**Kick-off: pavement delivery robot with a six-axis arm**

Our dealers supply courier firms and site operators, who lose time because a person must meet each delivery robot to load or empty it. We will build a wheeled robot with a lidded bay and a six-axis arm that handles the bags itself. Volume is 400 a year. It is a middle-priced product: cost matters, but downtime at a dealer's customer matters more.

**Street**
- At most 850 mm long, and 650 mm wide with the wheels in any position. With the arm parked, its top is 1.1 to 1.45 m up: drivers must see it, and it must fit our vans.
- Empty mass 60 kg.
- 1.5 m/s, 12 % ramps, 20 mm lips. It turns round within a 1.0 m circle.
- Parks laden on a 20 % slope without power. One person can push a dead robot away.
- Rain, spray and sun.
- 48 V supply, 150 W on average, 6 hours per charge.

**Bags**
- The bay takes a bag of 200 x 250 x 280 mm, and 15 kg in all.
- The arm handles 4.3 kg, with a level hand, 400 to 900 mm above the ground and 500 mm ahead of the robot's front. It grips bag tops up to 60 mm thick. It must not tip the robot on a 5 % cross-fall.
- Tools bolt on to ISO 9409-1-40-4-M6.

**People**
- An emergency stop at least 600 mm above the ground cuts every drive; the computer stays on.
- The closing lid presses on nobody with more than 100 N. It locks, and opens by key when the battery is flat.
- Dealers reach battery, fuses and computer without removing the arm.

We assemble in house and have a general machine shop. Regular suppliers cover castings, forgings, sheet metal, profiles, plastics, rubber, printing, springs, wiring and electronics.

**Design reasoning**

## What the street and the bag ask

The pieces add up to an estimated 70 kg, so I size with that, not with the 60 kg wanted. With 15 kg in the bay and a bag in the hand it is 89 kg, or 873 N: 218 N a wheel, and 655 N with a factor of three for a kerb.

- 12 % ramp: 873 x 0.119 + 17 N rolling = 121 N.
- Parking on 20 %: 873 x 0.196 = 171 N.
- 20 mm lip: the front axle needs 436 N x 60 mm = 26 N m.

## Where arm, bay and sensors stand

| Choice | Taken | Rejected |
|---|---|---|
| Turning | Four driven, steered wheels: the body turns in 0.83 m | Front steering at 45° needs 2.2 m. Skid steering scrubs with 0.8 x 873 x 0.247 = 173 N m; the hubs give 4 x 120 x 0.182 = 87 |
| Arm | On the front deck, 226 mm ahead of the middle | Behind the bay it would reach only 837 - 601 = 236 mm past the front |
| Lid | Hinged at the rear | A sliding lid, 320 mm long, has about 190 mm of body behind it |
| Sensors | Rear mast, 1,281 mm high | The roof is at 642 mm, below the parked arm |
| Large arm gears | 120:1 gives 0.65 x 120 x 0.7 = 54.6 N m | 80:1 gives 36; the shoulder needs 49 |

The battery hangs low between the axles, under the bay.

## An arm that carries its cables inside

The links are 260 and 240 mm. From the wrist pitch axis the bag hangs 107 mm along one wrist and 227 along the next, 251 mm in a straight line. Stretched out, the bag asks 42 N x 0.751 m = 32 N m of the shoulder; the arm's own weight brings this to about 49.

| Axis | Needs, N m | Rated / peak, N m |
|---|---|---|
| Base | turning the arm; 57 of tilt | 52 / 100; bearing takes 91 of tilt |
| Shoulder | 49 | 52 / 100 |
| Elbow | 28 | 52 / 100 |
| Wrist pitch | 12; 13.5 in motion | 12 / 24 |
| Wrist yaw | 10.4 | 12 / 24 |
| Tool roll | little; the bag hangs on its axis | 12 / 24 |
| Steering | under 0.8 x 218 x 0.0275 = 4.8 | 15 / 40 |
| Each wheel | 3 on the ramp | 5 / 12 |
| Lid | about 1 kg x 0.17 m = 1.7 | 4; clutch slips at 6 |

Two cartridge sizes serve six joints. Each holds a frameless motor, strain-wave gear, crossed roller bearing, spring-applied brake and two encoders, so the arm holds its bag when the stop is struck. The gear's screws clamp spline, bearing plate and motor case on one 7 mm ledge in the casting. A cable tube runs through the middle, with an 8 mm bore in the large joints and 6 mm in the small ones, for a loom about 4.5 mm thick.

## A hand for bag tops

A self-locking linear servo swings two parallel-link fingers that open to 70 mm. At its rated 220 N, each jaw presses with 110 x 21 x cos 26° / (42 x cos 14°) = 51 N when nearly shut. A 42 N bag then needs a friction of 0.41, so the pads are rubber. Wet bags may offer less, so the servo closes at its 300 N peak, which needs only 0.41 x 220 / 300 = 0.30.

## Wheels that steer under the load

Each steering axis passes through the middle of its tyre, so a bump doesn't twist the drive. The fork is one-sided: a 10 x 68 mm bent yoke. A kerb strike with 300 N sideways at the ground gives 655 x 0.055 + 300 x 0.188 = 92 N m at the top of its leg, or 81 MPa; inside the bend just above it is nearly 100, about half the alloy's yield. The cable clip's M4 hole, 12 mm below the top of the leg, more than doubles the stress at its edge: its fatigue life has to be worked out, or the hole moved down the leg.

Double wishbones with 54 mm links swing 16° each way, for 15 mm of travel up and down. The spring, 3.6 mm wire with 6.5 coils, gives about 18 N/mm.

Four 6 N m hub brakes hold 4 x 6 / 0.1 = 240 N.

## A lid that gives way

The worm motor drives through a slip clutch. With the lid's weight, 7.7 N m at 96 mm from the hinge is 80 N. Closer in, a sensing edge switches at 10 N and reverses the lid. A solenoid bolt locks the front edge; a key pulls it by a Bowden cable, and the lid then lifts with 30 N.

## What 400 a year pays for

| Pieces | Material | Process and what it asks |
|---|---|---|
| Shells, bumpers, skirts, lid | ASA | Injection moulded: 3 mm walls, 0.6 to 1° draft, ribs thinner than the wall |
| Tub, gutter | ABS | Injection moulded |
| Roof plates, small arm covers, hand shroud | PA12 | Powder printed and painted; too few for moulds |
| Chassis, deck, cradle, yokes | 5052-H32 | Laser cut and bent; inside radius 9 mm on the 6 mm plates |
| Axle boxes, uprights | 6061-T6 | Extruded, then milled and reamed |
| Wishbones, jaws | 6061-T6 | Milled |
| Rims, hub covers, joint cases | 6061-T6 | Turned |
| Axles, rotor shafts | Stainless 303 | Turned |
| Arm base, shoulder, links, wrists | A356; shoulder and upper arm as T6 | Investment cast with even walls; the foundry's order names the heat treatment; seats bored afterwards |
| Mast core; sleeve | 6063-T6; ABS tube | Sawn and drilled; sawn and milled |
| Jaw pads | NBR | Die cut |

Motors, gears, brakes, steering drives, dampers, battery, sensors, computer and drivers are bought.

## Power that stops and data that doesn't

The 48 V, 25 Ah pack feeds a fused power board in a sealed box. Two contactors in series feed all drives, and the stop button breaks both. The computer's converter branches off ahead of them. Wheel cables of 7 mm leave through the 8 mm axle bore, climb the yoke and pass the 14 mm bore of the steering drive.

## Build it upward, open it through the bay

Dampers, axle boxes and complete wheel corners go on the chassis plate; then cradle, bumpers, skirts, battery and electronics; then posts and deck. The mast is built on the bench and bolted on as one. The arm follows from base to hand, and the upper bodywork comes last.

The upper shells have slots open toward the bay, so they slide off past arm and mast. Printed roof plates fill the slots and drain into the gutter. Four security screws free the tub, which opens the way to battery, fuses and computer.

## Check against the brief

| Target | Verdict |
|---|---|
| 850 long, 650 wide, top 1.1 to 1.45 m | Met: 747; about 565 over turned tyres, 500 straight; 1.281 m |
| 60 kg | **Missed**: estimated 70 kg. The excess outweighs the 7.5 kg battery, so I see no cheap cure: will the buyer take it? |
| 1.5 m/s; 12 % ramp | Met: 160 rpm gives 1.68 m/s; 200 N rated against 121 |
| 20 mm lip | To be tested: at peak torque, 24 N m in front and 19 from the rear wheels' push, against 26 |
| 1.0 m turning circle | Met: 0.83 m |
| Park on 20 % | Met: 240 N against 171 |
| Push a dead robot | Partly: a key switch lifts the brakes while it is held turned. A flat battery would leave them shut, so the switch has a small reserve battery of its own under the deck: holding them takes 4 x 0.2 A x 24 V = 19 W, for which 10 Wh at 85 % last about 25 minutes. Wheels parked across each other must also turn straight by hand, against their dead steering drives: to be tried |
| 150 W, 6 h | 1,200 / 150 = 8 h with a new pack, and 6 h until it has lost a quarter; to be tested. 20 Ah would miss once 6 % is lost. The fifth row of 13 cells adds 1 kg; with only 6 mm free round it, the case can't grow, but 65 cells, 22 mm apart, take only 315 of the 644 cm² of its floor |
| Bag and 15 kg in the bay | Size met: 237 x 276 at the floor, 323 deep; load to be tested |
| Reach | Met: the wrist needs at most 449 of its 500 mm |
| 4.3 kg | To be tested: at rest the worst pose needs all of the wrist pitch's rating, and motion needs some of its peak. The shoulder has only 3 N m to spare, so the heating of both motors over a round of lifts must be worked out first |
| 60 mm grip | Met: 70 |
| 5 % cross-fall | Estimated 62 mm inside the tyres; to be tested |
| ISO tool face | Holes and pilot diameter met; the pilot is only 3 mm deep, so longer spigots need a spacer. This stays open: a thicker flange with a deeper pilot, or the buyer's yes to the spacer |
| Emergency stop | Met: 616 mm against 600; the contactors cut every drive and leave the computer on |
| Lid 100 N; key opening | 80 N on the clutch; the sensing edge's response to be tested. Key opening met |
| Dealer access | Met, through the bay; only the battery's four screws are undone from below |
| Weather | To be tested |
| Middle price | Not costed; suppliers' prices have to be added up before release |

Weak spots still open:
- With a full bag held downhill across a 10° slope, only about 8 mm of stability is left, so the controller must forbid it: above 5 % cross-fall, read from its inertial unit, it has to keep arm and bag over the body. That rule isn't in the model yet.
- The dark wrist covers may pull off with a few newtons; I'll try the first prints, and deepen the clasps' 0.8 mm barbs if they do.
- The warp of front shell and tub is not worked out, and the moulds' shut-offs along the rims of shells and bumpers lean by only 1°, so they may wear. The moulder must work out the warp, and the shut-offs need more lean or hardened inserts.

Next steps, none of them in the model that follows; they and all points still open above hold up its release:
1. Try the slope limit.
2. Lift wet bags.
3. Choose the pack by its maker's ageing figures.
4. Get the buyer's answer on the new weight.

design.py (build123d, millimetres) builds the pieces and their assembly, and ends with product, the parts list, where each made piece names the folder of its shop programs. Its other words: bodies: what moves as one, the first standing still; joins: how the copies of a body hold; joints: a tree, each at 0 in the pose drawn; stops: copies that meet at the end of a range; loops: pins that close a linkage; couples: gears, screws, belts and cables; rolls: how it runs on the floor; springs: their two ends; cables: drawn only; order: each copy with the way it comes from, and how far; show: about six seconds of the product at work; along: threaded on before the wire is fixed; carries: the load of its use; yearly: how many are made in a year; spec: the ratings, loads, sizes and flows of such a product; drives: what moves each axis; tools: tool points with their payload; tolerances: datums, sizes and fits that matter, by piece. Part 1 of 6:

FILE: design.py
"""Pavement delivery robot: four steered hub wheels, a lidded bay, a six-axis arm and a sensor mast. The front is -x."""
import math
from collections import defaultdict, namedtuple
from functools import cache

from build123d import *

# ---------------------------------------------------------------- modelling features
ADD, CUT, KEEP = Mode.ADD, Mode.SUBTRACT, Mode.INTERSECT
WAY = {"x": (1, 0, 0), "y": (0, 1, 0), "z": (0, 0, 1)}
SIDES = (-1, 1)
CENTRE = ((0, 0),)
PITCH = {2: 0.4, 2.5: 0.45, 3: 0.5, 4: 0.7, 5: 0.8, 6: 1, 8: 1.25, 10: 1.5}
TAP_DRILL = {2: 1.6, 2.5: 2.05, 3: 2.5, 4: 3.3, 5: 4.2, 6: 5, 8: 6.8, 10: 8.5}
CLEAR = {2: 2.4, 2.5: 2.9, 3: 3.4, 4: 4.5, 5: 5.5, 6: 6.6, 8: 9}


def sin(angle):
    return math.sin(math.radians(angle))


def cos(angle):
    return math.cos(math.radians(angle))


def across(axis, at):
    """The sketch plane square to an axis: (y, z) across x, (x, z) across y, (x, y) across z."""
    return {"x": Plane.YZ.offset(at), "y": Plane.XZ.offset(-at), "z": Plane.XY.offset(at)}[axis]


def point(axis, at, spot):
    u, v = spot
    return {"x": (at, u, v), "y": (u, at, v), "z": (u, v, at)}[axis]


def bolt_circle(d, count, first=0):
    return [(d / 2 * cos(first + 360 * k / count), d / 2 * sin(first + 360 * k / count)) for k in range(count)]


def corners(u, v, centre=(0, 0)):
    return [(centre[0] + a * u, centre[1] + b * v) for a in SIDES for b in SIDES]


def both(half):
    """A symmetric outline from the corners of its +u half."""
    return [*half, *((-u, *rest) for u, *rest in reversed(half))]


def shifted(spots, du=0, dv=0):
    return [(u + du, v + dv, *rest) for u, v, *rest in spots]


def outline(points, grow=0):
    """A sketch through corners (u, v) or (u, v, radius), grown all round."""
    flat = [p[:2] for p in points]
    if sum(a[0] * b[1] - a[1] * b[0] for a, b in zip(flat, flat[1:] + flat[:1])) < 0:
        flat.reverse()
    with BuildSketch() as sketch:
        Polygon(*flat, align=None)
        for u, v, *radius in points:
            if radius and radius[0]:
                fillet(sketch.vertices().sort_by_distance((u, v, 0))[0], radius[0])
        if grow:
            offset(amount=grow, kind=Kind.INTERSECTION)
    return sketch.sketch


def rectangle(u0, u1, v0, v1, r=0):
    with BuildSketch() as sketch:
        with Locations(((u0 + u1) / 2, (v0 + v1) / 2)):
            w, h = abs(u1 - u0), abs(v1 - v0)
            if 2 * r >= min(w, h):
                SlotOverall(max(w, h), min(w, h), rotation=90 * (h > w))
            elif r:
                RectangleRounded(w, h, r)
            else:
                Rectangle(w, h)
    return sketch.sketch


def circles(d, spots=CENTRE):
    with BuildSketch() as sketch:
        with Locations(*spots):
            Circle(d / 2)
    return sketch.sketch


def oval(a, da, b, db):
    """Two circles and the tangents between them."""
    run = math.dist(a, b)
    way, spread = math.degrees(math.atan2(b[1] - a[1], b[0] - a[0])), math.degrees(math.acos((da - db) / 2 / run))
    on = lambda c, d, turn: (c[0] + d / 2 * cos(way + turn), c[1] + d / 2 * sin(way + turn))
    with BuildSketch() as sketch:
        with BuildLine():
            ThreePointArc(on(a, da, spread), on(a, da, 180), on(a, da, -spread))
            Line(on(a, da, -spread), on(b, db, -spread))
            ThreePointArc(on(b, db, -spread), on(b, db, 0), on(b, db, spread))
            Line(on(b, db, spread), on(a, da, spread))
        make_face()
    return sketch.sketch


def pad(axis, sketch, start, end, mode=ADD):
    """Extrudes a sketch along an axis."""
    return extrude(across(axis, min(start, end)) * sketch, amount=abs(end - start), dir=WAY[axis], mode=mode)


def block(x0, x1, y0, y1, z0, z1, r=0, mode=ADD):
    return pad("z", rectangle(x0, x1, y0, y1, r), z0, z1, mode)


def boss(axis, d, start, end, spots=CENTRE, mode=ADD):
    return pad(axis, circles(d, spots), start, end, mode)


def holes(axis, d, start, end, spots=CENTRE):
    return boss(axis, d, start, end, spots, CUT)


def tapped(axis, size, face, depth, spots=CENTRE):
    """Blind threads from a face, depth signed along the axis, with the tap drill three pitches deeper."""
    holes(axis, size, face, face + depth, spots)
    holes(axis, TAP_DRILL[size], face, face + depth + math.copysign(3 * PITCH[size], depth), spots)


def dowel_holes(axis, d, face, depth, spots):
    """Blind reamed holes from a face, depth signed along the axis, with the drill a millimetre deeper."""
    holes(axis, d, face, face + depth, spots)
    holes(axis, round(d - 0.2, 1), face, face + depth + math.copysign(1, depth), spots)


def turned(profile, mode=ADD, at=Location()):
    """Revolves corners (diameter, z) or (diameter, z, radius) about the z axis of a place."""
    section = Plane.XZ * outline([(d / 2, z, *rest) for d, z, *rest in profile])
    return revolve(at * section, Axis(at), mode=mode)


def blend(axis, sections, mode=ADD, ruled=True):
    """Lofts through (place along the axis, sketch)."""
    return loft([(across(axis, at) * sketch).face() for at, sketch in sections], ruled=ruled, mode=mode)


TO_X, TO_Y, FLIP = Rot(0, 90, 0), Rot(-90, 0, 0), Rot(180, 0, 0)
HERE, HALF_TURN = Location(), Rot(0, 0, 180)


def facing(axis, way, at, spots):
    """Places whose z looks along an axis, one way or the other: for screws, pins and bushes."""
    turn = {"x": TO_X, "y": TO_Y, "z": Location()}[axis] * (FLIP if way < 0 else Location())
    return [Pos(point(axis, at, spot)) * turn for spot in spots]


# ---------------------------------------------------------------- sizes: body
HALF_L, HALF_W, CORNER_R, WALL = 366, 250, 66, 3
SEAM_X, SEAM_GAP = 98, 1.2
TAPER, SLOPE = 0.018, 0.011  # draft of the sides and of the level faces
TOP_Z, SHOULDER_Z, CHAMFER_Z, UPPER_Z, UPPER_MID_Z = 642, 553, 417, 377, 370.5
SHOULDER_ROWS = [(598, 35, 33, 64), (TOP_Z, 86, 75, 58)]  # height, inset at the ends, inset at the sides, corner
UPPER_INSET, UPPER_MID_INSET, UPPER_MID_X = 24, 10, (190, 162)
LOWER_Z, LOWER_FOOT_Z, LOWER_CREASE_Z, LOWER_TOP_Z, LOWER_MID_Z = 227, 238, 332, 351, 361
LOWER_INSET, LOWER_MID_INSET, LOWER_MID_X = 26, 12, (186, 160)
SKIRT_Z, SKIRT_CREASE_Z, SKIRT_SEAM_X, SKIRT_SEAM_Z, SKIRT_RIM_Y = 89, 122, 144, 327, 234
SKIRT_X = (200, 137)  # half length of the flat face under the bumpers and at its foot
CHIN_Z, CHIN_X, CHIN_BACK_X, CHIN_Y, CHIN_SLOT, CHIN_BEVEL = 197, 363, 335, (170, 86), (80, 218, 232), 7
CHIN_SENSOR = (12, 144, 14)
WAIST_L, WAIST_W, WAIST_R, WAIST_TOP_Z = 288, 158, 25, 381
OBLONG_X, OBLONG_Z, OBLONG_R, OBLONG_BEVEL, OBLONG_DEPTH = 169, (439, 533), 24, (40, 20), 10
NOTCH_Z, NOTCH_FRONT, NOTCH_REAR, LID_GAP = 589, (148.5, 126), (177.5, 155), 2.5  # the lid's notch: x at the top, x at the bottom
BEZEL_X, WINDOW_Y, WINDOW_Z, WINDOW_R, WINDOW_T = 372, 176, (427, 552), 26, 2
LAMP_Y, LAMP_W, LAMP_H, LAMP_T = 149, 46, 117, 3
CAMERA_D, CAMERA_L, FRONT_CAMERA_Z, SIDE_CAMERA, PANEL_HOLE = 28, 25, 477, (218, 474), 22.3
MARKER_Y, MARKER_Z = (220, 234), (457, 518)
LID_PANEL_X, LID_PANEL_Y, LID_PANEL_H = (-100, 152), 102, 10
LID_GRIP, LID_DRAIN_Y = (-76, -48, -45, 45, 12), 60  # an opening for the fingers, to lift the released lid
EDGE_LIP, EDGE_W, EDGE_T, EDGE_END_X = 1.5, 7, 2.5, 100
STOP_BUTTON, STOP_PAD, STOP_HOLE = Pos(314, -88, 616) * Rot(0, 43, 0), 44, 22.5  # it stands proud of the rear slope, over 600 above the ground
BRAKE_RELEASE, RELEASE_LOCK, CHARGE_SOCKET, MAIN_SWITCH = REAR_FITTINGS = corners(152, 25, (0, 481))  # y, z on the rear face
WELL_DEPTH, WELL_D = 22, 46  # these four lie below the face
BOSS_D, BOSS_PILOT, GUSSET_T, GUSSET_FLARE, VENT, VENT_D = 8, 3.0, (1.2, 1.8), 0.45, (0, 515), 6
TUB_X, TUB_Y, TUB_Z, RIM_Z, TUB_WALL, TUB_FLANGE = (-111, 138), 144, 265, 588, 2.5, 10
GUTTER_X, GUTTER_Y, GUTTER_Z, GUTTER_LEAN, UPSTAND = (-131, 159.5), 216, 577, 0.45, (3.3, 5.9)  # its end walls lie outside the lid's seam
GUTTER_SCREWS, TUB_SPACER, TUB_EAR = corners(105, 166, (13, 0)), 35, 16
HINGE, HINGE_D, HINGE_BORE, HINGE_FLAT, HINGE_HUB, LID_OPEN = (196, 624), 7.94, 8, (3.2, 12), 24, 91  # a 5/16 inch bar in 8 mm bores
GOOSE_Y, GOOSE_T, GOOSE_R, GOOSE_TOP_Z, LID_SCREW_X = 163.2, 10, (30, 38), 627, (72, 120)
BLOCK_Y, BLOCK_T, BLOCK_FOOT = 152, 10, 14
LID_MOTOR_Y, LID_MOTOR_L, LID_MOTOR_SCREWS, LID_MOTOR_HUB_Y = 126, 75, [(-8, -22), (8, -22), (0, -37)], 120
GASKET, GASKET_W, GASKET_H, GASKET_SQUEEZE, RIB_T = 4.4, 8, 5, 1.5, 1.6  # its mid-line outside the bay's opening
LATCH_X, LATCH_Z, LATCH_BODY, LATCH_SPACER, LATCH_BOLT, LATCH_TIP, LATCH_STROKE = -162, 608, (26, 70, 24), 50, 10, -122.5, 12
LATCH_SCREWS, KEEPER_X, KEEPER_Y, KEEPER_Z, KEEPER_HOLE = corners(8, 54, (LATCH_X - 6, 0)), -129, 13, 595, 12

# ---------------------------------------------------------------- sizes: frame
PLATE_T, PLATE_BEND, CHASSIS_Z, DECK_Z = 6, 9, 338, 540  # undersides
CHASSIS_L, CHASSIS_W, CHASSIS_FLANGE, CHASSIS_WINDOW = 338, 219, (135, 260), (72, 164, 194)
DECK_L, DECK_W, DECK_FLANGE, DECK_SIDE_FLANGE = 335, 222, (112, 440), (80, 451)
DECK_CORNER, DECK_SIDE_WINDOW = 70, (56, 463, 517)
BAY_HOLE = (TUB_X[0] - 6, TUB_X[1] + 6, -TUB_Y - 6, TUB_Y + 6, 22)
POSTS, POST_W = corners(175, 138.5), 20
BUMPER_SCREWS, FRONT_SCREWS, REAR_SCREWS = corners(120, 20, (0, 292)), both([(95, 454), (48, 521)]), corners(95, 27, (0, 481))
PANEL_RIBS, PANEL_RIB_Z, PANEL_RIB_T = (-68, 0, 68), (420, 586), 1.3
PANEL_SCREWS, SKIRT_SCREWS = corners(PANEL_RIBS[-1], 21, (0, 486)), corners(105, 62, (0, 243))
CRADLE_T, CRADLE_L, CRADLE_W, CRADLE_Z, CRADLE_LIP, TONGUE_L, TONGUE_W = 2.5, 122, 222, 145.5, 32, 282, 40
CRADLE_SCREWS, TONGUE_SCREWS = corners(95, 202), corners(22, 22)
BATTERY, BATTERY_SCREWS, BATTERY_SOCKET = (230, 280, 108), corners(90, 115), (80, 145, 88)
GUARD_T, GUARD_BEND, GUARD_W, GUARD_TOP_Z, GUARD_LIP, GUARD_DRAIN = 1, 1.5, 216, 259, 12, 3  # it ends above the cradle's floor, so that water runs out
GUARD_FOOT, GUARD_SCREWS = (20, 146), [(110, side * y) for y in (158, 204) for side in SIDES]
DRIVER_Z = 262
SCANNER_X, SCANNER_D, SCANNER_SCREWS = -286, 58, [(24, -36), (24, 36)]
SCANNER_H = 33
POWER_BOARD, POWER_BOARD_AT, POWER_BOARD_HOLES, SPACER_H = (100, 120), (222, 0), corners(45, 55), 12
POWER_BOX, POWER_BOX_WALL, POWER_BOX_SCREWS, ENTRY_H = (116, 150, 72), 2.5, corners(52, 69), 58
# Each plug on the board: its place, the way by which its cable leaves the box, the cable's diameter, and the single cores of the heavy ones.
Plug = namedtuple("Plug", "at way d cores", defaults=[(0,)])
BOARD_PLUGS = {"battery": Plug((-40, 44), (0, 1), 4.5, (-3.6, 3.6)), "first contactor": Plug((-24, 26), (0, 1), 4.5, (-3, 3)), "second contactor": Plug((-24, 8), (0, -1), 4.5, (-3, 3)),
               "switch": Plug((12, 27), (0, 1), 4), "charger": Plug((28, 45), (0, 1), 5), "converter": Plug((28, 27), (1, 0), 5), "right wheels": Plug((28, 9), (1, 0), 7.5),
               "arm": Plug((28, -9), (1, 0), 4), "chopper": Plug((28, -27), (1, 0), 5), "left wheels": Plug((28, -45), (0, -1), 7.5), "precharge": Plug((-44, -13), (0, -1), 2)}
# Cased units; unturned, their sockets lie on the +y side.
Unit = namedtuple("Unit", "centre l w h sockets fins turn")
CONTACTORS = [Unit((232, side * 100), 64, 40, 52, 4, 0, turn) for side, turn in ((1, 0), (-1, 180))]
CONVERTERS = [Unit((-238, side * 95), 86, 60, 30, 4, 6, 270) for side in (1, -1)]
FUSE, DRIVER, CONTROLLER = Unit((232, 136), 64, 28, 26, 2, 0, 0), Unit((0, 0), 130, 76, 28, 7, 9, 0), Unit((-170, 0), 154, 60, 26, 15, 0, 90)
COMPUTER, MODEM, CHOPPER = Unit((-246, 112), 110, 100, 48, 10, 10, 0), Unit((-246, -97), 110, 70, 26, 4, 0, 180), Unit((215, 0), 110, 60, 30, 2, 8, 90)  # under the deck
RESERVE = Unit((248, 108), 62, 86, 26, 2, 0, 270)  # for the brakes; under the deck too, above the mast's cables
SOCKET_LEDGE, SOCKET_TOP, KEYHOLE = 14, 16, (7.5, 9)
CABLE_HOLE, SMALL_CABLE_HOLE, SADDLE, SADDLE_Z = 28, 10, (42, 24), 499
CLINCH = {4: (5.4, 7.9, 2), 6: (8.7, 11, 4)}  # hole, body, height
CLINCH_HOLE = CLINCH[6][0]
SHOULDER_SCREW = {6: (10, 4.5, 5, 9.5), 8: (13, 5.5, 6, 11)}  # ISO 7379: head, its height, thread, its length
JOURNAL_FIT, SEAT_FIT, PIN_FIT, THIN_PIN_FIT, BUSH_FIT = 0.01, 0.03, 0.03, 0.02, 0.06  # interference: journal, bearing's seat, dowel or hub, thin dowel, bush
BOND_GAP, SLIDE_FIT, RETAINED_FIT, SLIP_FIT = 0.04, 0.01, 0.02, 0.03  # play: bonded seat, a bearing's sliding ring, its bonded ring, a dowel's second hole
CHASSIS_CABLE_HOLES, CHIN_CABLE_HOLES = corners(172, 96), both([(276, -100)])
LATCH_LEAD, RELEASE_LEAD, STOP_LEAD = (LATCH_X, 90), (LATCH_X, -100), (265, -88)

# ---------------------------------------------------------------- sizes: running gear
AXLE_X, TRACK_Y, TYRE_D, TYRE_W, TREAD_BLOCKS = 247, 182, 200, 55, 48
RIM_D, RIM_BORE, RIM_LIP_D, RIM_HALF, HUB_PCD, HUB_SCREWS = 128, 112, 135, 22, 120, 6
HUB_BEARINGS, HUB_BEARING_Z, HUB_SEAL, HUB_FLOAT = ((25, 47, 12), (20, 42, 12)), (-40, 30), (35, 5), 0.3  # a 6005, a 6004, a lip seal, the wheel's end float
STATOR_D, STATOR_Z, STATOR_SEAT, AXLE_COLLAR = 100, (-15, 5), 25, 30
AIR_GAP, MAGNET_T, IRON_OVERHANG = 0.5, 2, 2  # the rotor's back iron is wider than its magnets
HUB_BRAKE_D, HUB_BRAKE_Z, BRAKE_DISC, BRAKE_PIN, BRAKE_PINS = 85, (9.5, 28.5), (80, 23.6, 26.1), (5, 14, 7), bolt_circle(54, 3)
AXLE_THREAD, AXLE_FLATS, AXLE_END, AXLE_BORE, AXLE_OUTLET_Z, AXLE_HOLLOW = 16, 13, -81, 8, -21.5, (12, -10)
KEY_W, KEY_H, KEY_DEPTH, KEY_Z = 8, 7, 4, (-12, 20)  # DIN 6885 A
CLIP_SCREW, CLIP_T, WHEEL_CABLE = (12, 176), 1.2, 7  # on the yoke
YOKE_T, YOKE_W, YOKE_BEND, YOKE_Y, YOKE_Z, YOKE_FOOT_Z, YOKE_PCD = 10, 68, 16, 50, 204, 80, 44
CARRIER_Z, CARRIER_T, CARRIER_X, CARRIER_BULGE, STOP_PINS = 224, 10, 48, (60, 24), [(-35, 40), (35, 40)]
STEER_D, STEER_H, STEER_PILOT, STEER_OUT_D, STEER_BORE, STEER_SCREWS = 76, 60, 70, 66, 14, corners(42, 16)
INNER_PIVOT_Y, LINK_L, PIVOT_Z, PIVOT_D, LINK_SWING = 36, 54, (163, 195), 8, 16
OUTER_PIVOT_Y = INNER_PIVOT_Y + LINK_L
LINK_T, LINK_W, LINK_X, LINK_BAR, BUSH_D, BUSH_L, UPRIGHT_T, UPRIGHT_LEG, FORK_R = 16, 10.7, 49.1, 14, 10, 10, 18, 12, 6.5
BOX_W, BOX_Z, BOX_LIP, BOX_SCREWS, BOX_PAD = 48, CRADLE_Z + CRADLE_T, 76, corners(66, 16), 0.5  # the mill takes BOX_PAD off the faces that the wishbones run on
BOX_FLOOR, BOX_WALL, BOX_WEB, BOX_NECK, BOX_LIP_T, BOX_LEAD = 9, 8, (205, 210), (43, 47), 7, 0.8
UPRIGHT_HEAD, UPRIGHT_BRIDGE, UPRIGHT_SCREWS, UPRIGHT_THREAD, UPRIGHT_PINS, UPRIGHT_PIN = (30, 15), 17, corners(41, 9), 11.5, both([(41, 0)]), (5, 14, 6)
CLEVIS_EYE, CLEVIS_BASE, CLEVIS_GAP, CLEVIS_X, CLEVIS_SCREW_X, DAMPER_TOP_Y = 16, 6, 6.2, 14.8, 25, 14
DAMPER_TOP, DAMPER_FOOT = (DAMPER_TOP_Y, CHASSIS_Z - CLEVIS_EYE), (OUTER_PIVOT_Y, CARRIER_Z + CARRIER_T + CLEVIS_EYE)
DAMPER_D, DAMPER_BODY, SEAT_D, SPRING_FROM, SPRING_D, SPRING_WIRE, SPRING_COILS, SPRING_FREE = 16, 58, 30, 20, 28, 3.6, 6.5, 79

# ---------------------------------------------------------------- sizes: arm
ARM_X, SHOULDER_AXIS_Z, SHOULDER_OFFSET, UPPER_L, FORE_L = -226, 709, 86, 260, 240
POSE = (95, -30, -141, 95, -90, 0)
BASE_D, BASE_FOOT_D, BASE_FOOT_T, BASE_PCD, BASE_SLOT_X, BASE_FACE_Z = 76, 100, 8, 88, 40.5, 646
TURRET_D, TURRET_SEAM, TURRET_TOP, NECK = 84, 5, 33, ((20, -21), 50)
# places along the shoulder, elbow and first wrist axes
J2_FACE, J3_FACE, J4_FACE, SHOULDER_BACK, UPPER_FLAT, FORE_FLAT = 15, 35, 16, -56, (68, 92), (-41, -10)
SHOULDER_D, UPPER_D, FORE_D, LINK_WALL, BARREL_WALL, LINK_FLOOR, COVER_H, COVER_WALL = 80, 78, (77, 59), 3.5, 4.5, 7, 6.5, 2
UPPER_COVER_SCREWS = [(x, side * y) for x, y in ((0, 27), (UPPER_L / 2, 22), (UPPER_L, 25)) for side in SIDES]
FORE_COVER_SCREWS = [(x, side * y) for x, y in ((45, 28), (FORE_L / 2, 25), (FORE_L - 38, 22)) for side in SIDES]
SHOULDER_COVER_SCREWS = [(52.5, 19.5), (62, -36), (SHOULDER_OFFSET + 34.5, 0)]
CAP_SCREWS = [(-21, -21), (-21, 21)]
ELBOW_TURN, BRANCH_TURN = 180, 90  # how the elbow's cartridge is clocked in the forearm, and a wrist on the output before it
WRIST_D, WRIST_FACE, WRIST_BRANCH, WRIST_BEND = 57, 48, 48, 6  # the first wrist is a round elbow; its centre line bends by the last
WRIST_END, WRIST_END_D, WRIST_CREASE_Z = -35, 51, -18  # the second ends in a short cone
WRIST_SPLIT, WRIST_COVER_TOP, WRIST_CAP_R, WRIST_HEEL = (11.5, 9), 30, 12, ((9, -21), (-5, -31))  # the covers' edges: each one's x, their top, the first one's corner, and the second one's way round the end
WRIST_ROOM, WRIST_BRANCH_BORE, WRIST_COVER_WALL, WRIST_COVER_GAP = 48, 42, 1.5, 0.2
WRIST_FLOORS = (-21.5, 22), (-27, 5)  # z and corner of the room in each wrist
CLASP_T, CLASP_Z, CLASP_BARB, CLASP_NOSE = 2.5, (4, 19), 0.8, 4  # two arms in each cover snap round the motor case
ARM_COLLAR_H, COLLAR_SEAM = 15, 45

# A joint cartridge: z = 0 at its housing's face, the output toward +z
# Its gear has the sizes of the high-torque strain wave sets 20 and 14: circular spline 70 and 50, pilot 54 and 38, bolt circle 62 and 44.
# At 70 % through the gear the motors give 54 and 12.6 N m for long; both ratings lie within what the gears bear for long.
Joint = namedtuple("Joint", "name ring_d ring spline_d spline_pilot bolt bolts bolt_pcd bolt_l seat motor_d rotor_d motor_l rear cup_d cup_boss "
                            "out_d out_screw out_screws out_pcd out_l pilot bearing shaft_bore tube_d rim_d brake socket_h ratio rated peak")
LARGE = Joint("Large", 76, 12, 70, (54, 3), 3, 12, 62, 35, 56, 52, 33, 17, -20, 50.8, 32, 50, 4, 6, 36, 14, 20, (15, 24, 5), 11, 10, 48, 9, 6, 120, 52, 100)
SMALL = Joint("Small", 57, 11, 50, (38, 2), 3, 6, 44, 30, 38, 35, 24, 12, -15, 35.6, 26, 32, 3, 4, 25, 12, 14, (12, 21, 5), 9, 8, 30, 7, 4, 100, 12, 24)
CASE_FLANGE, PLATE_WEB, LEDGE_T, GEAR_ROOM, BOLT_SEAT = 2.5, 2, 7, 1, 3  # the gear's screws clamp spline, bearing plate and motor case on a ledge of the housing
NOSE_FLAT, CAM_W, BOARD_T, INNER_SOCKET_X = 0.5, 5.5, 1.6, 11
WAVE_GAP, WAVE_FREE, WAVE_T, WAVE_LIP = 1.2, 2.4, 0.25, 1.2  # the wave spring behind a rotor's rear bearing: fitted, free, its strip, and the lip that it stands on
TUBE_WALL, TUBE_PLAY, TUBE_SEAL_W, TUBE_BUSH = 1, 0.04, 3, (1, 8)  # the bush's wall and length
CASE_PIN, OUTPUT_PIN, BASE_PIN = (2.5, 6, 4), (3, 8, 4), (6, 14, PLATE_T)  # dowels: diameter, length, how far each is pressed in

# Hand: z = 0 at the tool flange; the jaws open along x.
FLANGE_T, FLANGE_PCD, FLANGE_PILOT, FLANGE_SPOT = 10, 40, 25, 4
TAB_W, TAB_T, TAB_Z, TAB_Y = 27, 4, 12, (22, 66)  # the camera's tab: y at its root and at the lens
TAB_SCREWS = both([(6, 25.5)])
WRIST_CAMERA = Pos(0, TAB_Y[1], TAB_Z)
COLLAR_D, COLLAR_TOP, TONGUE_X, TONGUE_TOP, HAND_BOLT = 60, 23, (12, 23), 36, (17.5, 30)
FINGER_T, FINGER_ROOM, CHEEK_T, FINGER_L, TAIL_L, KNOB_D, FINGER_PIN = 6, 6.4, 3, 42, 21, 7, 3
PIN_HOLE = FINGER_PIN - PIN_FIT
CRANK_AT, IDLER_AT, FINGER_SHUT, FINGER_OPEN, FINGER_NOW = (28, 85), (15, 99), -14, 38, 29
JAW_W, JAW_TIP, JAW_FACE, PAD_T = 16, 28, -3, 3
PUSHER_W, PUSHER_L, PUSHER_TOP, PUSHER_PILOT, PUSHER_SCREWS = 17, 38, 63, 6, [(0, -16), (0, 16)]  # its motor lies beside its screw
SHROUD_ROWS = [(21, 27, 22, 13), (37, 27, 22, 6), (55, 28, 22, 4), (75, 35, 20.5, 3), (96, 44, 18, 3), (119, 47, 16, 3)]  # z, half width, half depth, corner
SHROUD_PEAK_Z, SHROUD_EAR, SHROUD_EAR_R, SHROUD_NOTCH_Z, SHROUD_SEAM_Y, SHROUD_WALL = 117, (31, 98), 13, 91, 14, 2  # an ear's centre: x, z
SHROUD_PLUG_Z, SHROUD_SLOT, GRIP_SOCKET_X, ELBOW_PLUG = 42, 9, 24, (40, 10)
SHROUD_SCREWS, SHROUD_PILOT = both([(17.5, 54)]), 2.3

# ---------------------------------------------------------------- sizes: mast, about its own axis
MAST_X, MAST_D, SLEEVE_Z = 288, 116, (TOP_Z, 1034)
SLEEVE_WALL, SLEEVE_CHAMFER, SLEEVE_PLAY = 3, 2, 0.2
LIDAR_SEAL = (1024, 9, 8.5)  # foot, width and free thickness of a foam strip, which the sleeve squeezes to 6
# The pocket in front and behind, at its floor and at its mouth: half width, foot, top, corner. A raised frame runs round the mouth.
POCKET_FLOOR, POCKET_MOUTH, POCKET_X, POCKET_WALL, FRAME_W, FRAME_H, FRAME_X = (34, 690, 929, 11), (46, 663, 957, 24), 22.5, 2.5, 4, 1.5, 31
MAST_PLATE, MAST_PLATE_X, MAST_PLATE_T, PLATE_RIB = (27, 693, 926, 7), 25.5, 2, (2, 3.5)  # the rib under the plate runs between two insets
SLEEVE_SCREWS, STRIP_W, STRIP_Z, STRIP_Y, BEZEL_W = corners(10, 96.5, (0, 803.5)), 11, (716, 901), 60, (3, 8)  # a lamp's bezel is flat to the first width
GRILLE_Z, GRILLE, GRILLE_SLOTS = 992, (35, 6.5, 1.3), (9, 6, 3)  # half width, half height, depth; count, pitch, width
CORE_W, CORE_WALL, CORE_PORTS, CORE_TOP_Z = 40, 3, corners(14.5, 14.5), 994
MAST_FOOT, MAST_FOOT_SCREWS = (-32, 24, -78, 78, 12), corners(14, 68, (-6, 0))  # a driver passes beside the sleeve
LIDAR_D, LIDAR_TOP_Z, LIDAR_PCD = 98, 1083, 76
BRIDGE_X, BRIDGE_Y, BRIDGE_SCREWS, HEAD_PLATE_Z, HEAD_PLATE_T = (52, 65), (25, 19), [(58.5, -14), (58.5, 14)], 1084, 4
HEAD_Z, HEAD_D, HEAD_WALL, HEAD_PCD = (1100, 1172, 1226, 1246), (115, 108.5, 106, 104), 2.5, 88
ANTENNA_D, ANTENNA_Z, ANTENNA_SCREWS = 95, (1267, 1281), [(0, -25), (0, 25)]
RING_SCREW, HEAD_SCREW, HEAD_SPIGOT_H = (0, 1253), (0, 1176), 9
POD_PIVOT, POD_X, POD_Y, POD_H, POD_WALL, POD_BARREL, POD_SERVO_D = (-56, 1200), (-54, -22), 65, 39, 2.5, 26, 18
CABLE_WAY, CORE_OUTLET_Z, CORE_LAMP_Z, SERVO_Y, HORN_FLATS, POD_PIN_L = 10, 960, 860, 29, 7, 10
PLUG_HOLE, PLUG_SLOT, POD_TILT = 13, (14, 8), (-10, 35)  # they pass a USB-C plug, 12.35 x 6.5

# ---------------------------------------------------------------- sizes: roof plates
# Each shell has a slot that is open toward the bay, so it slides off past the arm or the mast. A plate on that column fills the slot.
Roof = namedtuple("Roof", "x half r end screws_across screws")
ROOF_Z, ROOF_TRAY_Z, ROOF_RIM_Z, ROOF_SLEEVE_Z, ROOF_SCREW_Z, ROOF_THREAD, ROOF_CHANNEL, ROOF_DRIP = 641, (630.5, 633), 635.5, (612, 646), 618, 6.5, (4, 6), 3
ARM_ROOF = Roof(-ARM_X, BASE_D / 2 + WALL, BASE_D / 2 + WALL, NOTCH_FRONT[0], "y", ((0, ROOF_SCREW_Z),))
MAST_ROOF = Roof(MAST_X, CORE_W / 2 + WALL, WALL, NOTCH_REAR[0], "x", tuple(both([(CORE_PORTS[0][0], ROOF_SCREW_Z)])))


# ---------------------------------------------------------------- body skin: each end is built toward +x, each side toward +y
def plan(ends=0, sides=None, r=CORNER_R, wall=0):
    """The body's outline from above, set in at the ends and sides."""
    l, w = HALF_L - ends - wall, HALF_W - (ends if sides is None else sides) - wall
    tip = w - (l - SEAM_X) * TAPER
    return outline(both([(SEAM_X, -w), (l, -tip, r - wall), (l, tip, r - wall), (SEAM_X, w)]))


def waist_plan(wall=0):
    return plan(HALF_L - WAIST_L, HALF_W - WAIST_W, WAIST_R, wall)


def top_at(x):
    return TOP_Z - max(abs(x) - SEAM_X, 0) * SLOPE


def level_limits(low, high):
    """Side view between two level faces, drafted toward the ends."""
    fall = (400 - SEAM_X) * SLOPE
    return outline(both([(SEAM_X, low), (400, low + fall), (400, high - fall), (SEAM_X, high)]))


def cone(axis, d, start, end, spots, mode=ADD):
    """Drafted bosses, d across at their end."""
    for spot in spots:
        blend(axis, [(start, circles(d + 0.024 * abs(end - start), [spot])), (end, circles(d, [spot]))], mode)


def screw_bosses(axis, root, tip, spots, gussets=True):
    inside, reach = root + math.copysign(1, root - tip), BOSS_D / 2 + GUSSET_FLARE * abs(root - tip)
    cone(axis, BOSS_D, inside, tip, spots)
    for u, v in spots * gussets:
        for turn in (0, 90):
            rows = ((inside, reach, GUSSET_T[1]), (tip + math.copysign(1, root - tip), BOSS_D / 2 - 0.5, GUSSET_T[0]))
            blend(axis, [(at, Pos(u, v) * Rot(0, 0, turn) * rectangle(-half, half, -t / 2, t / 2)) for at, half, t in rows])
    cone(axis, BOSS_PILOT - 0.012 * abs(root - tip), tip, root, spots, CUT)


@cache
def upper_skin(wall=0):
    with BuildPart() as middle:
        drop = (CHAMFER_Z - 360) / (CHAMFER_Z - UPPER_MID_Z)
        blend("z", [(360, plan(UPPER_MID_INSET * drop, wall=wall)), (CHAMFER_Z, plan(wall=wall))])
        top, foot = (x - 1.2 * wall for x in UPPER_MID_X)
        side = [(SEAM_X, UPPER_MID_Z + wall), (foot, UPPER_MID_Z + wall + (foot - SEAM_X) * SLOPE), (top + 3, CHAMFER_Z + 5)]
        pad("y", outline(both(side)), -300, 300, KEEP)
    with BuildPart() as skin:
        crease = SHOULDER_Z - 0.4 * wall
        blend("z", [(UPPER_Z - 2, plan(UPPER_INSET + 1, r=50, wall=1.2 * wall)), (CHAMFER_Z, plan(wall=wall)), (crease, plan(wall=wall))])
        blend("z", [(crease, plan(wall=wall)), *((z - 0.4 * wall + (z == TOP_Z), plan(a, b, r, 1.1 * wall)) for z, a, b, r in SHOULDER_ROWS)], ruled=False)
        pad("y", level_limits(UPPER_Z - 1 + wall, TOP_Z - wall), -300, 300, KEEP)
        add(middle.part)
    return skin.part


def window_outline(grow=0):
    return rectangle(-WINDOW_Y - grow, WINDOW_Y + grow, WINDOW_Z[0] - grow, WINDOW_Z[1] + grow, WINDOW_R + grow)


@cache
def front_skin(wall=0):
    with BuildPart() as skin:
        add(upper_skin(wall))
        root = rectangle(-WINDOW_Y - 30 + wall, WINDOW_Y + 30 - wall, WINDOW_Z[0] - 14 + wall, WINDOW_Z[1] + 11 - wall, 45 - wall)
        blend("x", [(BEZEL_X - 20 - wall, root), (BEZEL_X - wall, window_outline(7 - wall))])
    return skin.part


@cache
def rear_skin(wall=0):
    with BuildPart() as seat:
        pad("z", oval((MAST_X, 0), MAST_D - 2 * wall, (MAST_X - 60, 0), MAST_D + 3 - 2 * wall), SHOULDER_Z + 5, TOP_Z + 5)
        pad("y", level_limits(0, TOP_Z - wall), -300, 300, KEEP)
    with BuildPart() as skin:
        add(upper_skin(wall))
        add(seat.part)
        turned([(0, -4 - wall), (STOP_PAD + 16 - wall / 2, -4 - wall), (STOP_PAD - wall / 2, -wall), (0, -wall)], at=STOP_BUTTON)
        cone("x", 10 + 2 * wall, HALF_L + 2, DECK_L + WALL - wall, REAR_SCREWS, CUT)
        sections = ((HALF_L - WELL_DEPTH - wall, 2 * wall), (HALF_L + 2, 2 * wall + 9))
        for upper, lower in ((RELEASE_LOCK, BRAKE_RELEASE), (MAIN_SWITCH, CHARGE_SOCKET)):
            blend("x", [(x, oval(upper, WELL_D + grow, lower, WELL_D + grow)) for x, grow in sections], CUT)
    return skin.part


@cache
def shell_openings(notch):
    """What the side panels, the lid and the waist take from an upper shell; all of it opens toward the middle."""
    x, (low, high), gap = SEAM_X + SEAM_GAP / 2, OBLONG_Z, SEAM_GAP / 2
    lean = (notch[0] - notch[1]) / (TOP_Z - NOTCH_Z)
    edge = [(-400, 300), (x, 300), (x, low - gap - 0.8), (OBLONG_X + gap, low - gap, OBLONG_R), (OBLONG_X + gap, high + gap, OBLONG_R), (x, high + gap + 0.8),
            (x, NOTCH_Z - 0.5), (notch[1], NOTCH_Z, 14), (notch[0] + 70 * lean, TOP_Z + 70), (-400, TOP_Z + 70)]
    with BuildPart() as openings:
        pad("y", outline(edge), -320, 320)
        pad("z", waist_plan(-0.8), 300, UPPER_Z + 12)
    return openings.part


def marker_slot(side, grow=0):
    return rectangle(side * (MARKER_Y[0] - grow), side * (MARKER_Y[1] + grow), MARKER_Z[0] - grow, MARKER_Z[1] + grow, 3 + grow)


def lamp_outline(side, w=LAMP_W, h=LAMP_H):
    z = sum(WINDOW_Z) / 2
    return rectangle(side * LAMP_Y - w / 2, side * LAMP_Y + w / 2, z - h / 2, z + h / 2, w / 2)


def roof_outline(roof, grow=0, tail=200):
    half = roof.half + grow
    return rectangle(roof.x - tail - half, roof.x + half, -half, half, roof.r + grow) if tail or roof.r < roof.half else circles(2 * half, [(roof.x, 0)])


def roof_slot(roof):
    return roof_outline(roof, SEAM_GAP / 2)


def roof_screw_sides(roof):
    return SIDES if roof.screws_across == "y" else (1,)


@cache
def make_roof_plate(roof):
    """A channel runs under the edge of the shell's slot, and drains into the gutter."""
    (under, floor), (foot, top), (inner, outer) = ROOF_TRAY_Z, ROOF_SLEEVE_Z, ROOF_CHANNEL

    def drafted(grow, end, narrow, wide, mode=ADD, to=400):
        blend("z", [(z, roof_outline(roof, grow + more) & rectangle(end - more, to + more, -100, 100)) for z, more in ((narrow, 0), (wide, abs(wide - narrow) * TAPER))], mode)
    with BuildPart() as plate:
        drafted(outer, roof.end - ROOF_DRIP, ROOF_RIM_Z, under)
        drafted(inner, roof.end - 2 * ROOF_DRIP, floor, ROOF_RIM_Z, CUT)
        drafted(0, roof.end, ROOF_Z, floor)
        drafted(-2.5, roof.end + 2.5, ROOF_Z - WALL, under, CUT, roof.x - roof.r / 2)
        for end, root in ((foot, ROOF_Z - WALL), (top, ROOF_Z)):
            extrude(across("z", root) * roof_outline(roof, -0.2, 0), amount=end - root, taper=1)
        band = 2 * ROOF_SCREW_Z - foot  # it fits the column only round its screws
        for start, end, play in ((top, band, 0.9), (band, foot, 0.3)):
            extrude(across("z", start) * roof_outline(roof, play - WALL, 0), amount=end - start, taper=1, mode=CUT)
        for side in roof_screw_sides(roof):
            for at in facing(roof.screws_across, side, 0, roof.screws):
                turned([(0, 0), (CLEAR[3], 0), (CLEAR[3], roof.half), (0, roof.half)], CUT, Pos(roof.x, 0, 0) * at)
    return plate.part


@cache
def make_front_shell(vent=True):
    with BuildPart() as shell:
        add(front_skin())
        add(front_skin(WALL), mode=CUT)
        add(shell_openings(NOTCH_FRONT), mode=CUT)
        blend("x", [(BEZEL_X - 1, window_outline(6)), (BEZEL_X + WINDOW_T + 0.5, window_outline(2))])
        pad("x", window_outline(0.5), BEZEL_X, BEZEL_X + 5, CUT)
        screw_bosses("x", BEZEL_X - WALL, DECK_L, FRONT_SCREWS)
        for side in SIDES:
            pad("x", lamp_outline(side, 24, 100), BEZEL_X - 5, BEZEL_X + 1, CUT)
            pad("x", marker_slot(side), 320, 400, CUT)
            holes("y", PANEL_HOLE, side * 240, side * 260, [SIDE_CAMERA])
        holes("x", PANEL_HOLE, BEZEL_X - 5, BEZEL_X + 1, [(0, FRONT_CAMERA_Z)])
        if vent:
            holes("x", VENT_D, BEZEL_X - 5, BEZEL_X + 1, [VENT])
        pad("z", roof_slot(ARM_ROOF), TOP_Z - 12, TOP_Z + 5, CUT)
    return shell.part


@cache
def make_rear_shell(drilled=True):
    with BuildPart() as shell:
        add(rear_skin())
        add(rear_skin(WALL), mode=CUT)
        add(shell_openings(NOTCH_REAR), mode=CUT)
        for side in SIDES:
            pad("x", marker_slot(side), 320, 400, CUT)
        pad("z", roof_slot(MAST_ROOF), TOP_Z - 12, TOP_Z + 5, CUT)
        holes("x", CLEAR[4], DECK_L - 1, HALF_L, REAR_SCREWS)
        holes("x", PANEL_HOLE, HALF_L - WELL_DEPTH - 6, HALF_L, REAR_FITTINGS)  # IEC 60947-5-1 panel holes
        if drilled:
            turned([(0, -WALL - 2), (STOP_HOLE, -WALL - 2), (STOP_HOLE, 1), (0, 1)], CUT, STOP_BUTTON)
    return shell.part


@cache
def side_skin(wall=0):
    (low, high), (ends, sides) = OBLONG_Z, OBLONG_BEVEL
    with BuildPart() as skin:
        add(upper_skin(wall))
        ledge = UPPER_MID_Z + wall + 0.1
        pad("x", outline([(140, ledge), (270, ledge + 130 * SLOPE), (270, 700), (140, 700)]), -200, 200, KEEP)
        blend("y", [(HALF_W - OBLONG_DEPTH - wall, rectangle(-OBLONG_X + ends, OBLONG_X - ends, low + sides, high - sides, 6)),
                    (HALF_W + 0.2 - wall, rectangle(-OBLONG_X + 2, OBLONG_X - 2, low + 1, high - 1, OBLONG_R - 2))], CUT)
    return skin.part


def panel_limits(points, inner):
    """A side piece's outline, drafted from an inner y outward."""
    with BuildPart() as limits:
        blend("y", [(inner, outline(points, (HALF_W - inner) * SLOPE - SEAM_GAP / 2)), (HALF_W + 5, outline(points, -5 * SLOPE - SEAM_GAP / 2))])
    return limits.part


@cache
def side_panel_limits():
    low, high = OBLONG_Z
    return panel_limits(both([(SEAM_X, 350), (SEAM_X, low), (OBLONG_X, low, OBLONG_R), (OBLONG_X, high, OBLONG_R), (SEAM_X, high), (SEAM_X, NOTCH_Z)]), WAIST_W + 1)


@cache
def make_side_panel():
    rib = lambda x, grow: rectangle(x - PANEL_RIB_T / 2 - grow, x + PANEL_RIB_T / 2 + grow, PANEL_RIB_Z[0] - grow, PANEL_RIB_Z[1] + grow)
    with BuildPart() as ribs:  # they bear on the deck's flange
        for x in PANEL_RIBS:
            blend("y", [(y, rib(x, (y - DECK_W) * SLOPE)) for y in (DECK_W, HALF_W)])
        add(side_skin(WALL / 2), mode=KEEP)
    with BuildPart() as panel:
        add(side_skin())
        add(side_skin(WALL), mode=CUT)
        add(ribs.part)
        add(side_panel_limits(), mode=KEEP)
        screw_bosses("y", HALF_W - OBLONG_DEPTH - WALL, DECK_W, PANEL_SCREWS, gussets=False)
    return panel.part

@cache
def lower_skin(wall=0):
    with BuildPart() as middle:
        rise = (370 - LOWER_CREASE_Z) / (LOWER_MID_Z - LOWER_CREASE_Z)
        blend("z", [(LOWER_CREASE_Z - 0.4 * wall, plan(wall=wall)), (370, plan(LOWER_MID_INSET * rise, wall=1.1 * wall))])
        foot, top = (x - 1.3 * wall for x in LOWER_MID_X)
        side = [(foot + 4, LOWER_CREASE_Z - 5), (top, LOWER_MID_Z - wall - (top - SEAM_X) * SLOPE), (SEAM_X, LOWER_MID_Z - wall)]
        pad("y", outline(both(side)), -300, 300, KEEP)
    with BuildPart() as underside:
        blend("z", [(LOWER_Z - 9, plan(22, r=52, wall=1.4 * wall)), (LOWER_FOOT_Z + 5.5, plan(-6, r=CORNER_R + 6, wall=1.4 * wall)), (400, plan(-6, r=CORNER_R + 6, wall=1.4 * wall))])
        top, foot = (x - 0.5 * wall for x in SKIRT_X)
        face = outline(both([(foot - 1, SKIRT_CREASE_Z + 3, 14), (top - 1, 260)]))
        rim = outline(both([(foot - 5, SKIRT_Z - 4, 20), (top + 13, 260)]))
        blend("y", [(side * (y - 1.1 * wall), s) for side, y, s in ((-1, HALF_W + 1.2, face), (-1, SKIRT_RIM_Y + 1, rim), (1, SKIRT_RIM_Y + 1, rim), (1, HALF_W + 1.2, face))])
        chin = lambda inset: outline(both([(CHIN_Y[1] - 0.4 * inset, CHIN_Z + inset, 8), (CHIN_Y[0] - 1.2 * inset, 250)]))
        for end in SIDES:
            blend("x", [(end * x, chin(inset + wall)) for x, inset in ((CHIN_BACK_X - 5, 0), (CHIN_X - 12 - 0.4 * wall, 1), (CHIN_X - wall, 14 - 0.5 * wall))])
    with BuildPart() as skin:
        crease = LOWER_CREASE_Z - 0.4 * wall
        blend("z", [(70, plan(wall=wall)), (crease, plan(wall=wall)), (LOWER_TOP_Z + 2 - wall, plan(LOWER_INSET + 3, r=48, wall=0.4 * wall))])
        pad("y", level_limits(0, LOWER_TOP_Z + 1 - wall), -300, 300, KEEP)
        add(underside.part, mode=KEEP)
        add(middle.part)
        pad("z", waist_plan(wall), LOWER_CREASE_Z, WAIST_TOP_Z + 10)
    return skin.part


def skirt_seam(gap):
    """The joint between a bumper and a skirt, from the top down."""
    return [(SEAM_X + gap, 420), (SEAM_X + gap, SKIRT_SEAM_Z + gap + 0.6), (SKIRT_SEAM_X + gap, SKIRT_SEAM_Z + gap, 5), (SKIRT_SEAM_X + gap, 60)]


def chin_limits():
    return outline(both([(CHIN_Y[1] + 2, CHIN_Z - 2), (CHIN_Y[0] - 26, LOWER_Z + 3)]))


@cache
def bumper_limits():
    rim = lambda x: LOWER_Z + (x - 250) * SLOPE
    with BuildPart() as limits:
        pad("y", outline([*skirt_seam(SEAM_GAP / 2), (420, 60), (420, 420)]), -300, 300)
        pad("y", outline([(0, WAIST_TOP_Z + 1), (450, WAIST_TOP_Z + 1 - 450 * SLOPE), (450, 450), (0, 450)]), -300, 300, CUT)
        pad("y", outline([(0, 0), (450, 0), (450, rim(450)), (0, rim(0))]), -SKIRT_RIM_Y, SKIRT_RIM_Y, CUT)
        pad("y", outline([(215, 0), (450, 0), (450, rim(450)), (215, rim(215))]), -300, 300, CUT)
        pad("x", chin_limits(), CHIN_BACK_X, 420)
    return limits.part


def scanner_notch():
    return oval((-SCANNER_X, 0), SCANNER_D + 6, (-SCANNER_X - 40, 0), SCANNER_D + 8)


def chin_slot(grow=0):
    y, low, high = CHIN_SLOT
    return outline(both([(y - 6 + grow, low - grow, 3), (y + 3 + grow, high + grow, 3)]))


@cache
def make_rear_bumper():
    with BuildPart() as shell:
        add(lower_skin())
        add(lower_skin(WALL), mode=CUT)
        add(bumper_limits(), mode=KEEP)
        pad("x", chin_slot(), CHIN_X - 5, HALF_L + 1, CUT)
        blend("x", [(CHIN_X - 2, chin_slot(-0.3)), (HALF_L + 1, chin_slot(CHIN_BEVEL))], CUT)
        screw_bosses("x", HALF_L - WALL, CHASSIS_L, BUMPER_SCREWS)
    return shell.part


@cache
def make_front_bumper():
    with BuildPart() as shell:
        add(make_rear_bumper())
        pad("z", scanner_notch(), CHASSIS_Z, 400, CUT)
    return shell.part


@cache
def skirt_skin(wall=0):
    ledge = LOWER_MID_Z - wall - 0.1
    with BuildPart() as skin:
        add(lower_skin(wall))
        pad("x", outline([(WAIST_W - wall, ledge), (270, ledge - (270 - WAIST_W) * SLOPE), (270, 400), (WAIST_W - wall, 400)]), -200, 200, CUT)
    return skin.part


@cache
def skirt_limits():
    edge = [(SKIRT_SEAM_X, 60), (SKIRT_SEAM_X, SKIRT_SEAM_Z, 5), (SEAM_X, SKIRT_SEAM_Z), (SEAM_X, WAIST_TOP_Z)]
    return panel_limits(both(edge), WAIST_W - 8)


@cache
def make_skirt():
    with BuildPart() as panel:
        add(skirt_skin())
        add(skirt_skin(WALL), mode=CUT)
        add(skirt_limits(), mode=KEEP)
        block(-200, 200, 0, SKIRT_RIM_Y + 1.5, 0, 300, mode=CUT)
        screw_bosses("y", HALF_W - WALL, CRADLE_W, SKIRT_SCREWS)
    return panel.part


def lid_outline(grow=0):
    def edge(notch, gap):
        lean = (notch[0] - notch[1]) / (TOP_Z - NOTCH_Z)
        return (notch[1] - gap + LID_GAP * lean, NOTCH_Z + LID_GAP, 12), (notch[0] - gap + 60 * lean, TOP_Z + 60)
    return outline([*edge(NOTCH_REAR, LID_GAP + EDGE_LIP), *((-u, *rest) for u, *rest in reversed(edge(NOTCH_FRONT, LID_GAP)))], grow)


LID_SCREWS = [(x, side * (GOOSE_Y + GOOSE_T / 2)) for x in LID_SCREW_X for side in SIDES]


def bay_outline(grow=0):
    return rectangle(TUB_X[0] - grow, TUB_X[1] + grow, -TUB_Y - grow, TUB_Y + grow, 18 + grow)


def keeper_outline(grow=0):
    return rectangle(KEEPER_X - grow, TUB_X[0] - GASKET + 6 + grow, -KEEPER_Y - grow, KEEPER_Y + grow, 3 + grow)


def lid_wall(shape, foot, thickness=RIB_T):
    """A drafted wall that hangs from the lid along a closed line."""
    root = TOP_Z - 2.5
    with BuildPart() as wall:
        for side, mode in ((1, ADD), (-1, CUT)):
            blend("z", [(z, shape(side * (thickness / 2 + (z - foot) * SLOPE))) for z in (foot, root)], mode)
    return wall.part


@cache
def make_lid(drilled=True):
    with BuildPart() as keeper:
        add(lid_wall(keeper_outline, KEEPER_Z, 2))
        pad("z", bay_outline(GASKET), RIM_Z, TOP_Z, CUT)
    with BuildPart() as lid:
        add(upper_skin())
        add(upper_skin(WALL), mode=CUT)
        pad("y", lid_outline(), -300, 300, KEEP)
        add(lid_wall(lambda grow: bay_outline(GASKET + grow), RIM_Z + GASKET_H - GASKET_SQUEEZE))  # presses on the gasket
        add(keeper.part)
        for x in (-60, 6, LID_SCREW_X[0]):  # ribs
            blend("z", [(TOP_Z - 10, rectangle(x - 0.75, x + 0.75, -TUB_Y - GASKET, TUB_Y + GASKET)), (TOP_Z - 2, rectangle(x - 0.95, x + 0.95, -TUB_Y - GASKET, TUB_Y + GASKET))])
        for x, y in LID_SCREWS:  # webs from the bosses to the wall
            blend("z", [(z, rectangle(x - t, x + t, math.copysign(TUB_Y + GASKET, y), y)) for z, t in ((GOOSE_TOP_Z + 1, 0.75), (TOP_Z - 2.5, 0.95))])
        screw_bosses("z", TOP_Z - WALL - 0.5, GOOSE_TOP_Z, LID_SCREWS, gussets=False)
        if drilled:
            holes("x", KEEPER_HOLE, KEEPER_X - 3, KEEPER_X + 3, [(0, LATCH_Z)])
    return lid.part


@cache
def make_sensing_edge():
    """As fitted: its body under the lid, its lip round the rear edge and both rear corners."""
    with BuildPart() as lid:
        pad("y", lid_outline(), -300, 300)
        add(upper_skin(WALL), mode=CUT)
    with BuildPart() as strip:
        pad("y", (lid_outline(EDGE_LIP) - lid_outline(-EDGE_W)) & rectangle(EDGE_END_X, 300, NOTCH_Z, TOP_Z + 5), -300, 300)
        add(upper_skin(WALL / 6), mode=KEEP)
        add(upper_skin(WALL + EDGE_T), mode=CUT)
        add(lid.part, mode=CUT)
    return strip.part


def lid_drains():
    return [outline(shifted(both([(5, 0), (4.5, 1.5)]), side * LID_DRAIN_Y)) for side in SIDES]


@cache
def lid_panel_skin(wall=0):
    (x0, x1), y = LID_PANEL_X, LID_PANEL_Y
    ring = lambda inset: rectangle(x0 + inset, x1 - inset, -y + inset, y - inset, 24 - inset)
    with BuildPart() as skin:
        blend("z", [(0, ring(1.4 * wall)), (LID_PANEL_H - wall, ring(LID_PANEL_H + 0.4 * wall))])
    return skin.part


@cache
def make_lid_panel():
    with BuildPart() as panel:
        add(lid_panel_skin())
        add(lid_panel_skin(COVER_WALL), mode=CUT)
        pad("z", rectangle(*LID_GRIP), 0, LID_PANEL_H, CUT)
        for drain in lid_drains():
            pad("x", drain, 0, LID_PANEL_X[1], CUT)
    return panel.part


@cache
def tub_room(wall=0):
    """All that lies in and above the tub, reaching so far into its wall."""
    fall = (RIM_Z - TUB_Z) * TAPER
    with BuildPart() as room:
        blend("z", [(TUB_Z - wall, bay_outline(wall - fall)), (RIM_Z + 1, bay_outline(wall))])
        fillet(room.edges().group_by(Axis.Z)[0], 10 + wall)
        block(-300, 300, -300, 300, RIM_Z - wall, TOP_Z + 60)
    return room.part


@cache
def make_tub():
    """It hangs by its flange. Four security screws through its ears shut the way to battery, fuses and computer."""
    with BuildSketch() as flange:
        add(bay_outline(TUB_FLANGE))
        for x, y in GUTTER_SCREWS:
            add(oval((x, y), TUB_EAR, (x, math.copysign(TUB_Y, y)), 2 * TUB_EAR))
    with BuildPart() as tub:
        add(tub_room(TUB_WALL))
        add(tub_room(), mode=CUT)
        pad("z", flange.sketch, TUB_Z - 10, RIM_Z, KEEP)
        cone("z", 8, RIM_Z - TUB_WALL, DECK_Z + PLATE_T + WALL + TUB_SPACER, GUTTER_SCREWS)
        holes("z", CLEAR[5], GUTTER_Z, RIM_Z, GUTTER_SCREWS)
    return tub.part


@cache
def gutter_room(wall=0):
    """All that lies above the gutter's floor and between its end walls, reaching so far into them."""
    corner = lambda x, z: (x + math.copysign(1, x) * (GUTTER_LEAN * (z - RIM_Z) + 1.1 * wall), z)
    (front, rear), floor, top = GUTTER_X, GUTTER_Z - wall, TOP_Z + 60
    with BuildPart() as room:
        pad("y", outline([corner(rear, floor), corner(rear, top), corner(front, top), corner(front, floor)]), -300, 300)
        cone("z", 11 + 2 * wall, GUTTER_Z + 1, DECK_Z + PLATE_T + WALL - wall, GUTTER_SCREWS)
    return room.part


@cache
def gutter_limits():
    with BuildPart() as limits:
        pad("x", outline(both([(GUTTER_Y, 500), (GUTTER_Y, RIM_Z + 1), (192, 614), (166, TOP_Z - 8)])), -300, 300)
        for side in SIDES:
            pad("x", outline(shifted(both([(7, 597), (9, 660)]), side * (GOOSE_Y + GOOSE_T / 2))), 140, 200, CUT)
        for end, roof in zip(SIDES, (ARM_ROOF, MAST_ROOF)):
            half = roof.half + ROOF_CHANNEL[1] + 1
            pad("x", outline(both([(half, ROOF_TRAY_Z[0] - 0.5), (half + 2, 660)])), 0, end * 300, CUT)
        blend("z", [(z, bay_outline(UPSTAND[0] + (z - GUTTER_Z) * SLOPE)) for z in (500, TOP_Z)], CUT)
    return limits.part


@cache
def make_gutter(drilled=True):
    """It rings the tub, catches what falls through the lid's seam and sheds it to both sides."""
    with BuildPart() as gutter:
        add(gutter_room(WALL))
        add(gutter_room(), mode=CUT)
        blend("z", [(GUTTER_Z - 1, bay_outline(UPSTAND[1] + 0.15)), (RIM_Z - TUB_WALL, bay_outline(UPSTAND[1]))])
        for y in (-7, 7):  # the lid's keeper stops on these ribs, in line with the bolt
            blend("z", [(GUTTER_Z - 1, rectangle(KEEPER_X + 1.5, KEEPER_X + 5, y - 1, y + 1)), (KEEPER_Z, rectangle(KEEPER_X - 6.5, KEEPER_X + 4.7, y - 0.8, y + 0.8))])
        add(gutter_limits(), mode=KEEP)
        holes("z", CLEAR[5], DECK_Z, GUTTER_Z, GUTTER_SCREWS)
        if drilled:
            holes("x", KEEPER_HOLE, LATCH_X, KEEPER_X - 5, [(0, LATCH_Z)])
    return gutter.part


@cache
def make_lid_gasket():
    with BuildPart() as strip:
        pad("z", bay_outline(GASKET + GASKET_W / 2), 0, GASKET_H)
        pad("z", bay_outline(GASKET - GASKET_W / 2), 0, GASKET_H, CUT)
    return strip.part


@cache
def make_window():
    with BuildPart() as window:
        pad("x", window_outline(), 0, WINDOW_T)
        for side in SIDES:
            pad("x", lamp_outline(side, LAMP_W + 0.4, LAMP_H + 0.4), 0, WINDOW_T, CUT)
        holes("x", CAMERA_D + 2, 0, WINDOW_T, [(0, FRONT_CAMERA_Z)])
    return window.part


@cache
def make_headlamp_lens():
    with BuildPart() as lens:
        pad("x", lamp_outline(0), 0, LAMP_T)
    return lens.part


@cache
def make_chin_window():
    with BuildPart() as window:
        pad("x", chin_slot(1.5), -WINDOW_T, 0)
    return window.part


@cache
def make_marker_lens():
    with BuildPart() as lens:
        pad("z", plan(wall=-0.3), MARKER_Z[0], MARKER_Z[1])
        pad("z", plan(wall=WALL - 0.4), MARKER_Z[0], MARKER_Z[1], CUT)
        blend("x", [(335.6, marker_slot(1, -0.1)), (360, marker_slot(1, -0.35))], KEEP)
    return lens.part


@cache
def collar_skin(wall=0):
    with BuildPart() as skin:
        turned([(0, 0), (110 - 2.6 * wall, 0), (104 - 2.2 * wall, 7 - 0.4 * wall), (TURRET_D + 7 - wall, ARM_COLLAR_H - 1 - wall), (TURRET_D - 4, ARM_COLLAR_H - wall), (0, ARM_COLLAR_H - wall)])
    return skin.part


def collar_limits():
    return outline([(0.2, -1), (60, -1), (60, 20), (0.6, 20)])


@cache
def make_arm_collar():
    """One of its two halves. Bonded round the first joint's fixed ring, under the turret's edge, it sheds rain on to the roof."""
    with BuildPart() as collar:
        add(collar_skin())
        add(collar_skin(2.5), mode=CUT)
        holes("z", LARGE.ring_d + 0.1, 0, 20)
        pad("y", collar_limits(), -60, 60, KEEP)
    return collar.part


# ---------------------------------------------------------------- lid hinge, about its axis, and latch
@cache
def make_gooseneck():
    (inner, outer), top = GOOSE_R, GOOSE_TOP_Z - HINGE[1]
    with BuildSketch() as side:
        Circle(outer)
        Circle(inner, mode=CUT)
        Polygon((-60, top), (-60, -60), (5, -60), (5, top), align=None, mode=KEEP)
        add(rectangle(LID_SCREW_X[0] - 10 - HINGE[0], -inner - 1, top - 10, top))
        add(rectangle(-5, 5, -inner - 2, 0))
        Circle(HINGE_HUB / 2)
    with BuildPart() as arm:
        pad("y", side.sketch, -GOOSE_T / 2, GOOSE_T / 2)
        holes("y", HINGE_BORE, -GOOSE_T, GOOSE_T)
        turned([(0, 0), (HINGE_BORE + 1, 0), (0, HINGE_BORE / 2 + 0.5)], CUT, facing("y", 1, -GOOSE_T / 2, CENTRE)[0])
        holes("x", 5, 0, HINGE_HUB)
        holes("z", CLEAR[4], top - 10, top, [(x - HINGE[0], 0) for x in LID_SCREW_X])
    return arm.part


@cache
def make_hinge_block():
    foot = DECK_Z + PLATE_T - HINGE[1]
    with BuildPart() as bearing:
        pad("y", outline(both([(BLOCK_FOOT + 7, foot), (BLOCK_FOOT + 7, foot + 20), (11, 11, 9)])), -BLOCK_T / 2, BLOCK_T / 2)
        holes("y", BUSH_D, -BLOCK_T, BLOCK_T)
        holes("y", CLEAR[4], -BLOCK_T, BLOCK_T, LID_MOTOR_SCREWS)
        for at in facing("y", -1, BLOCK_T / 2, LID_MOTOR_SCREWS):
            turned([(0, 0), (8.96, 0), (0, 4.48)], CUT, at)
        tapped("z", 5, foot, 12, [(-BLOCK_FOOT, 0), (BLOCK_FOOT, 0)])
    return bearing.part
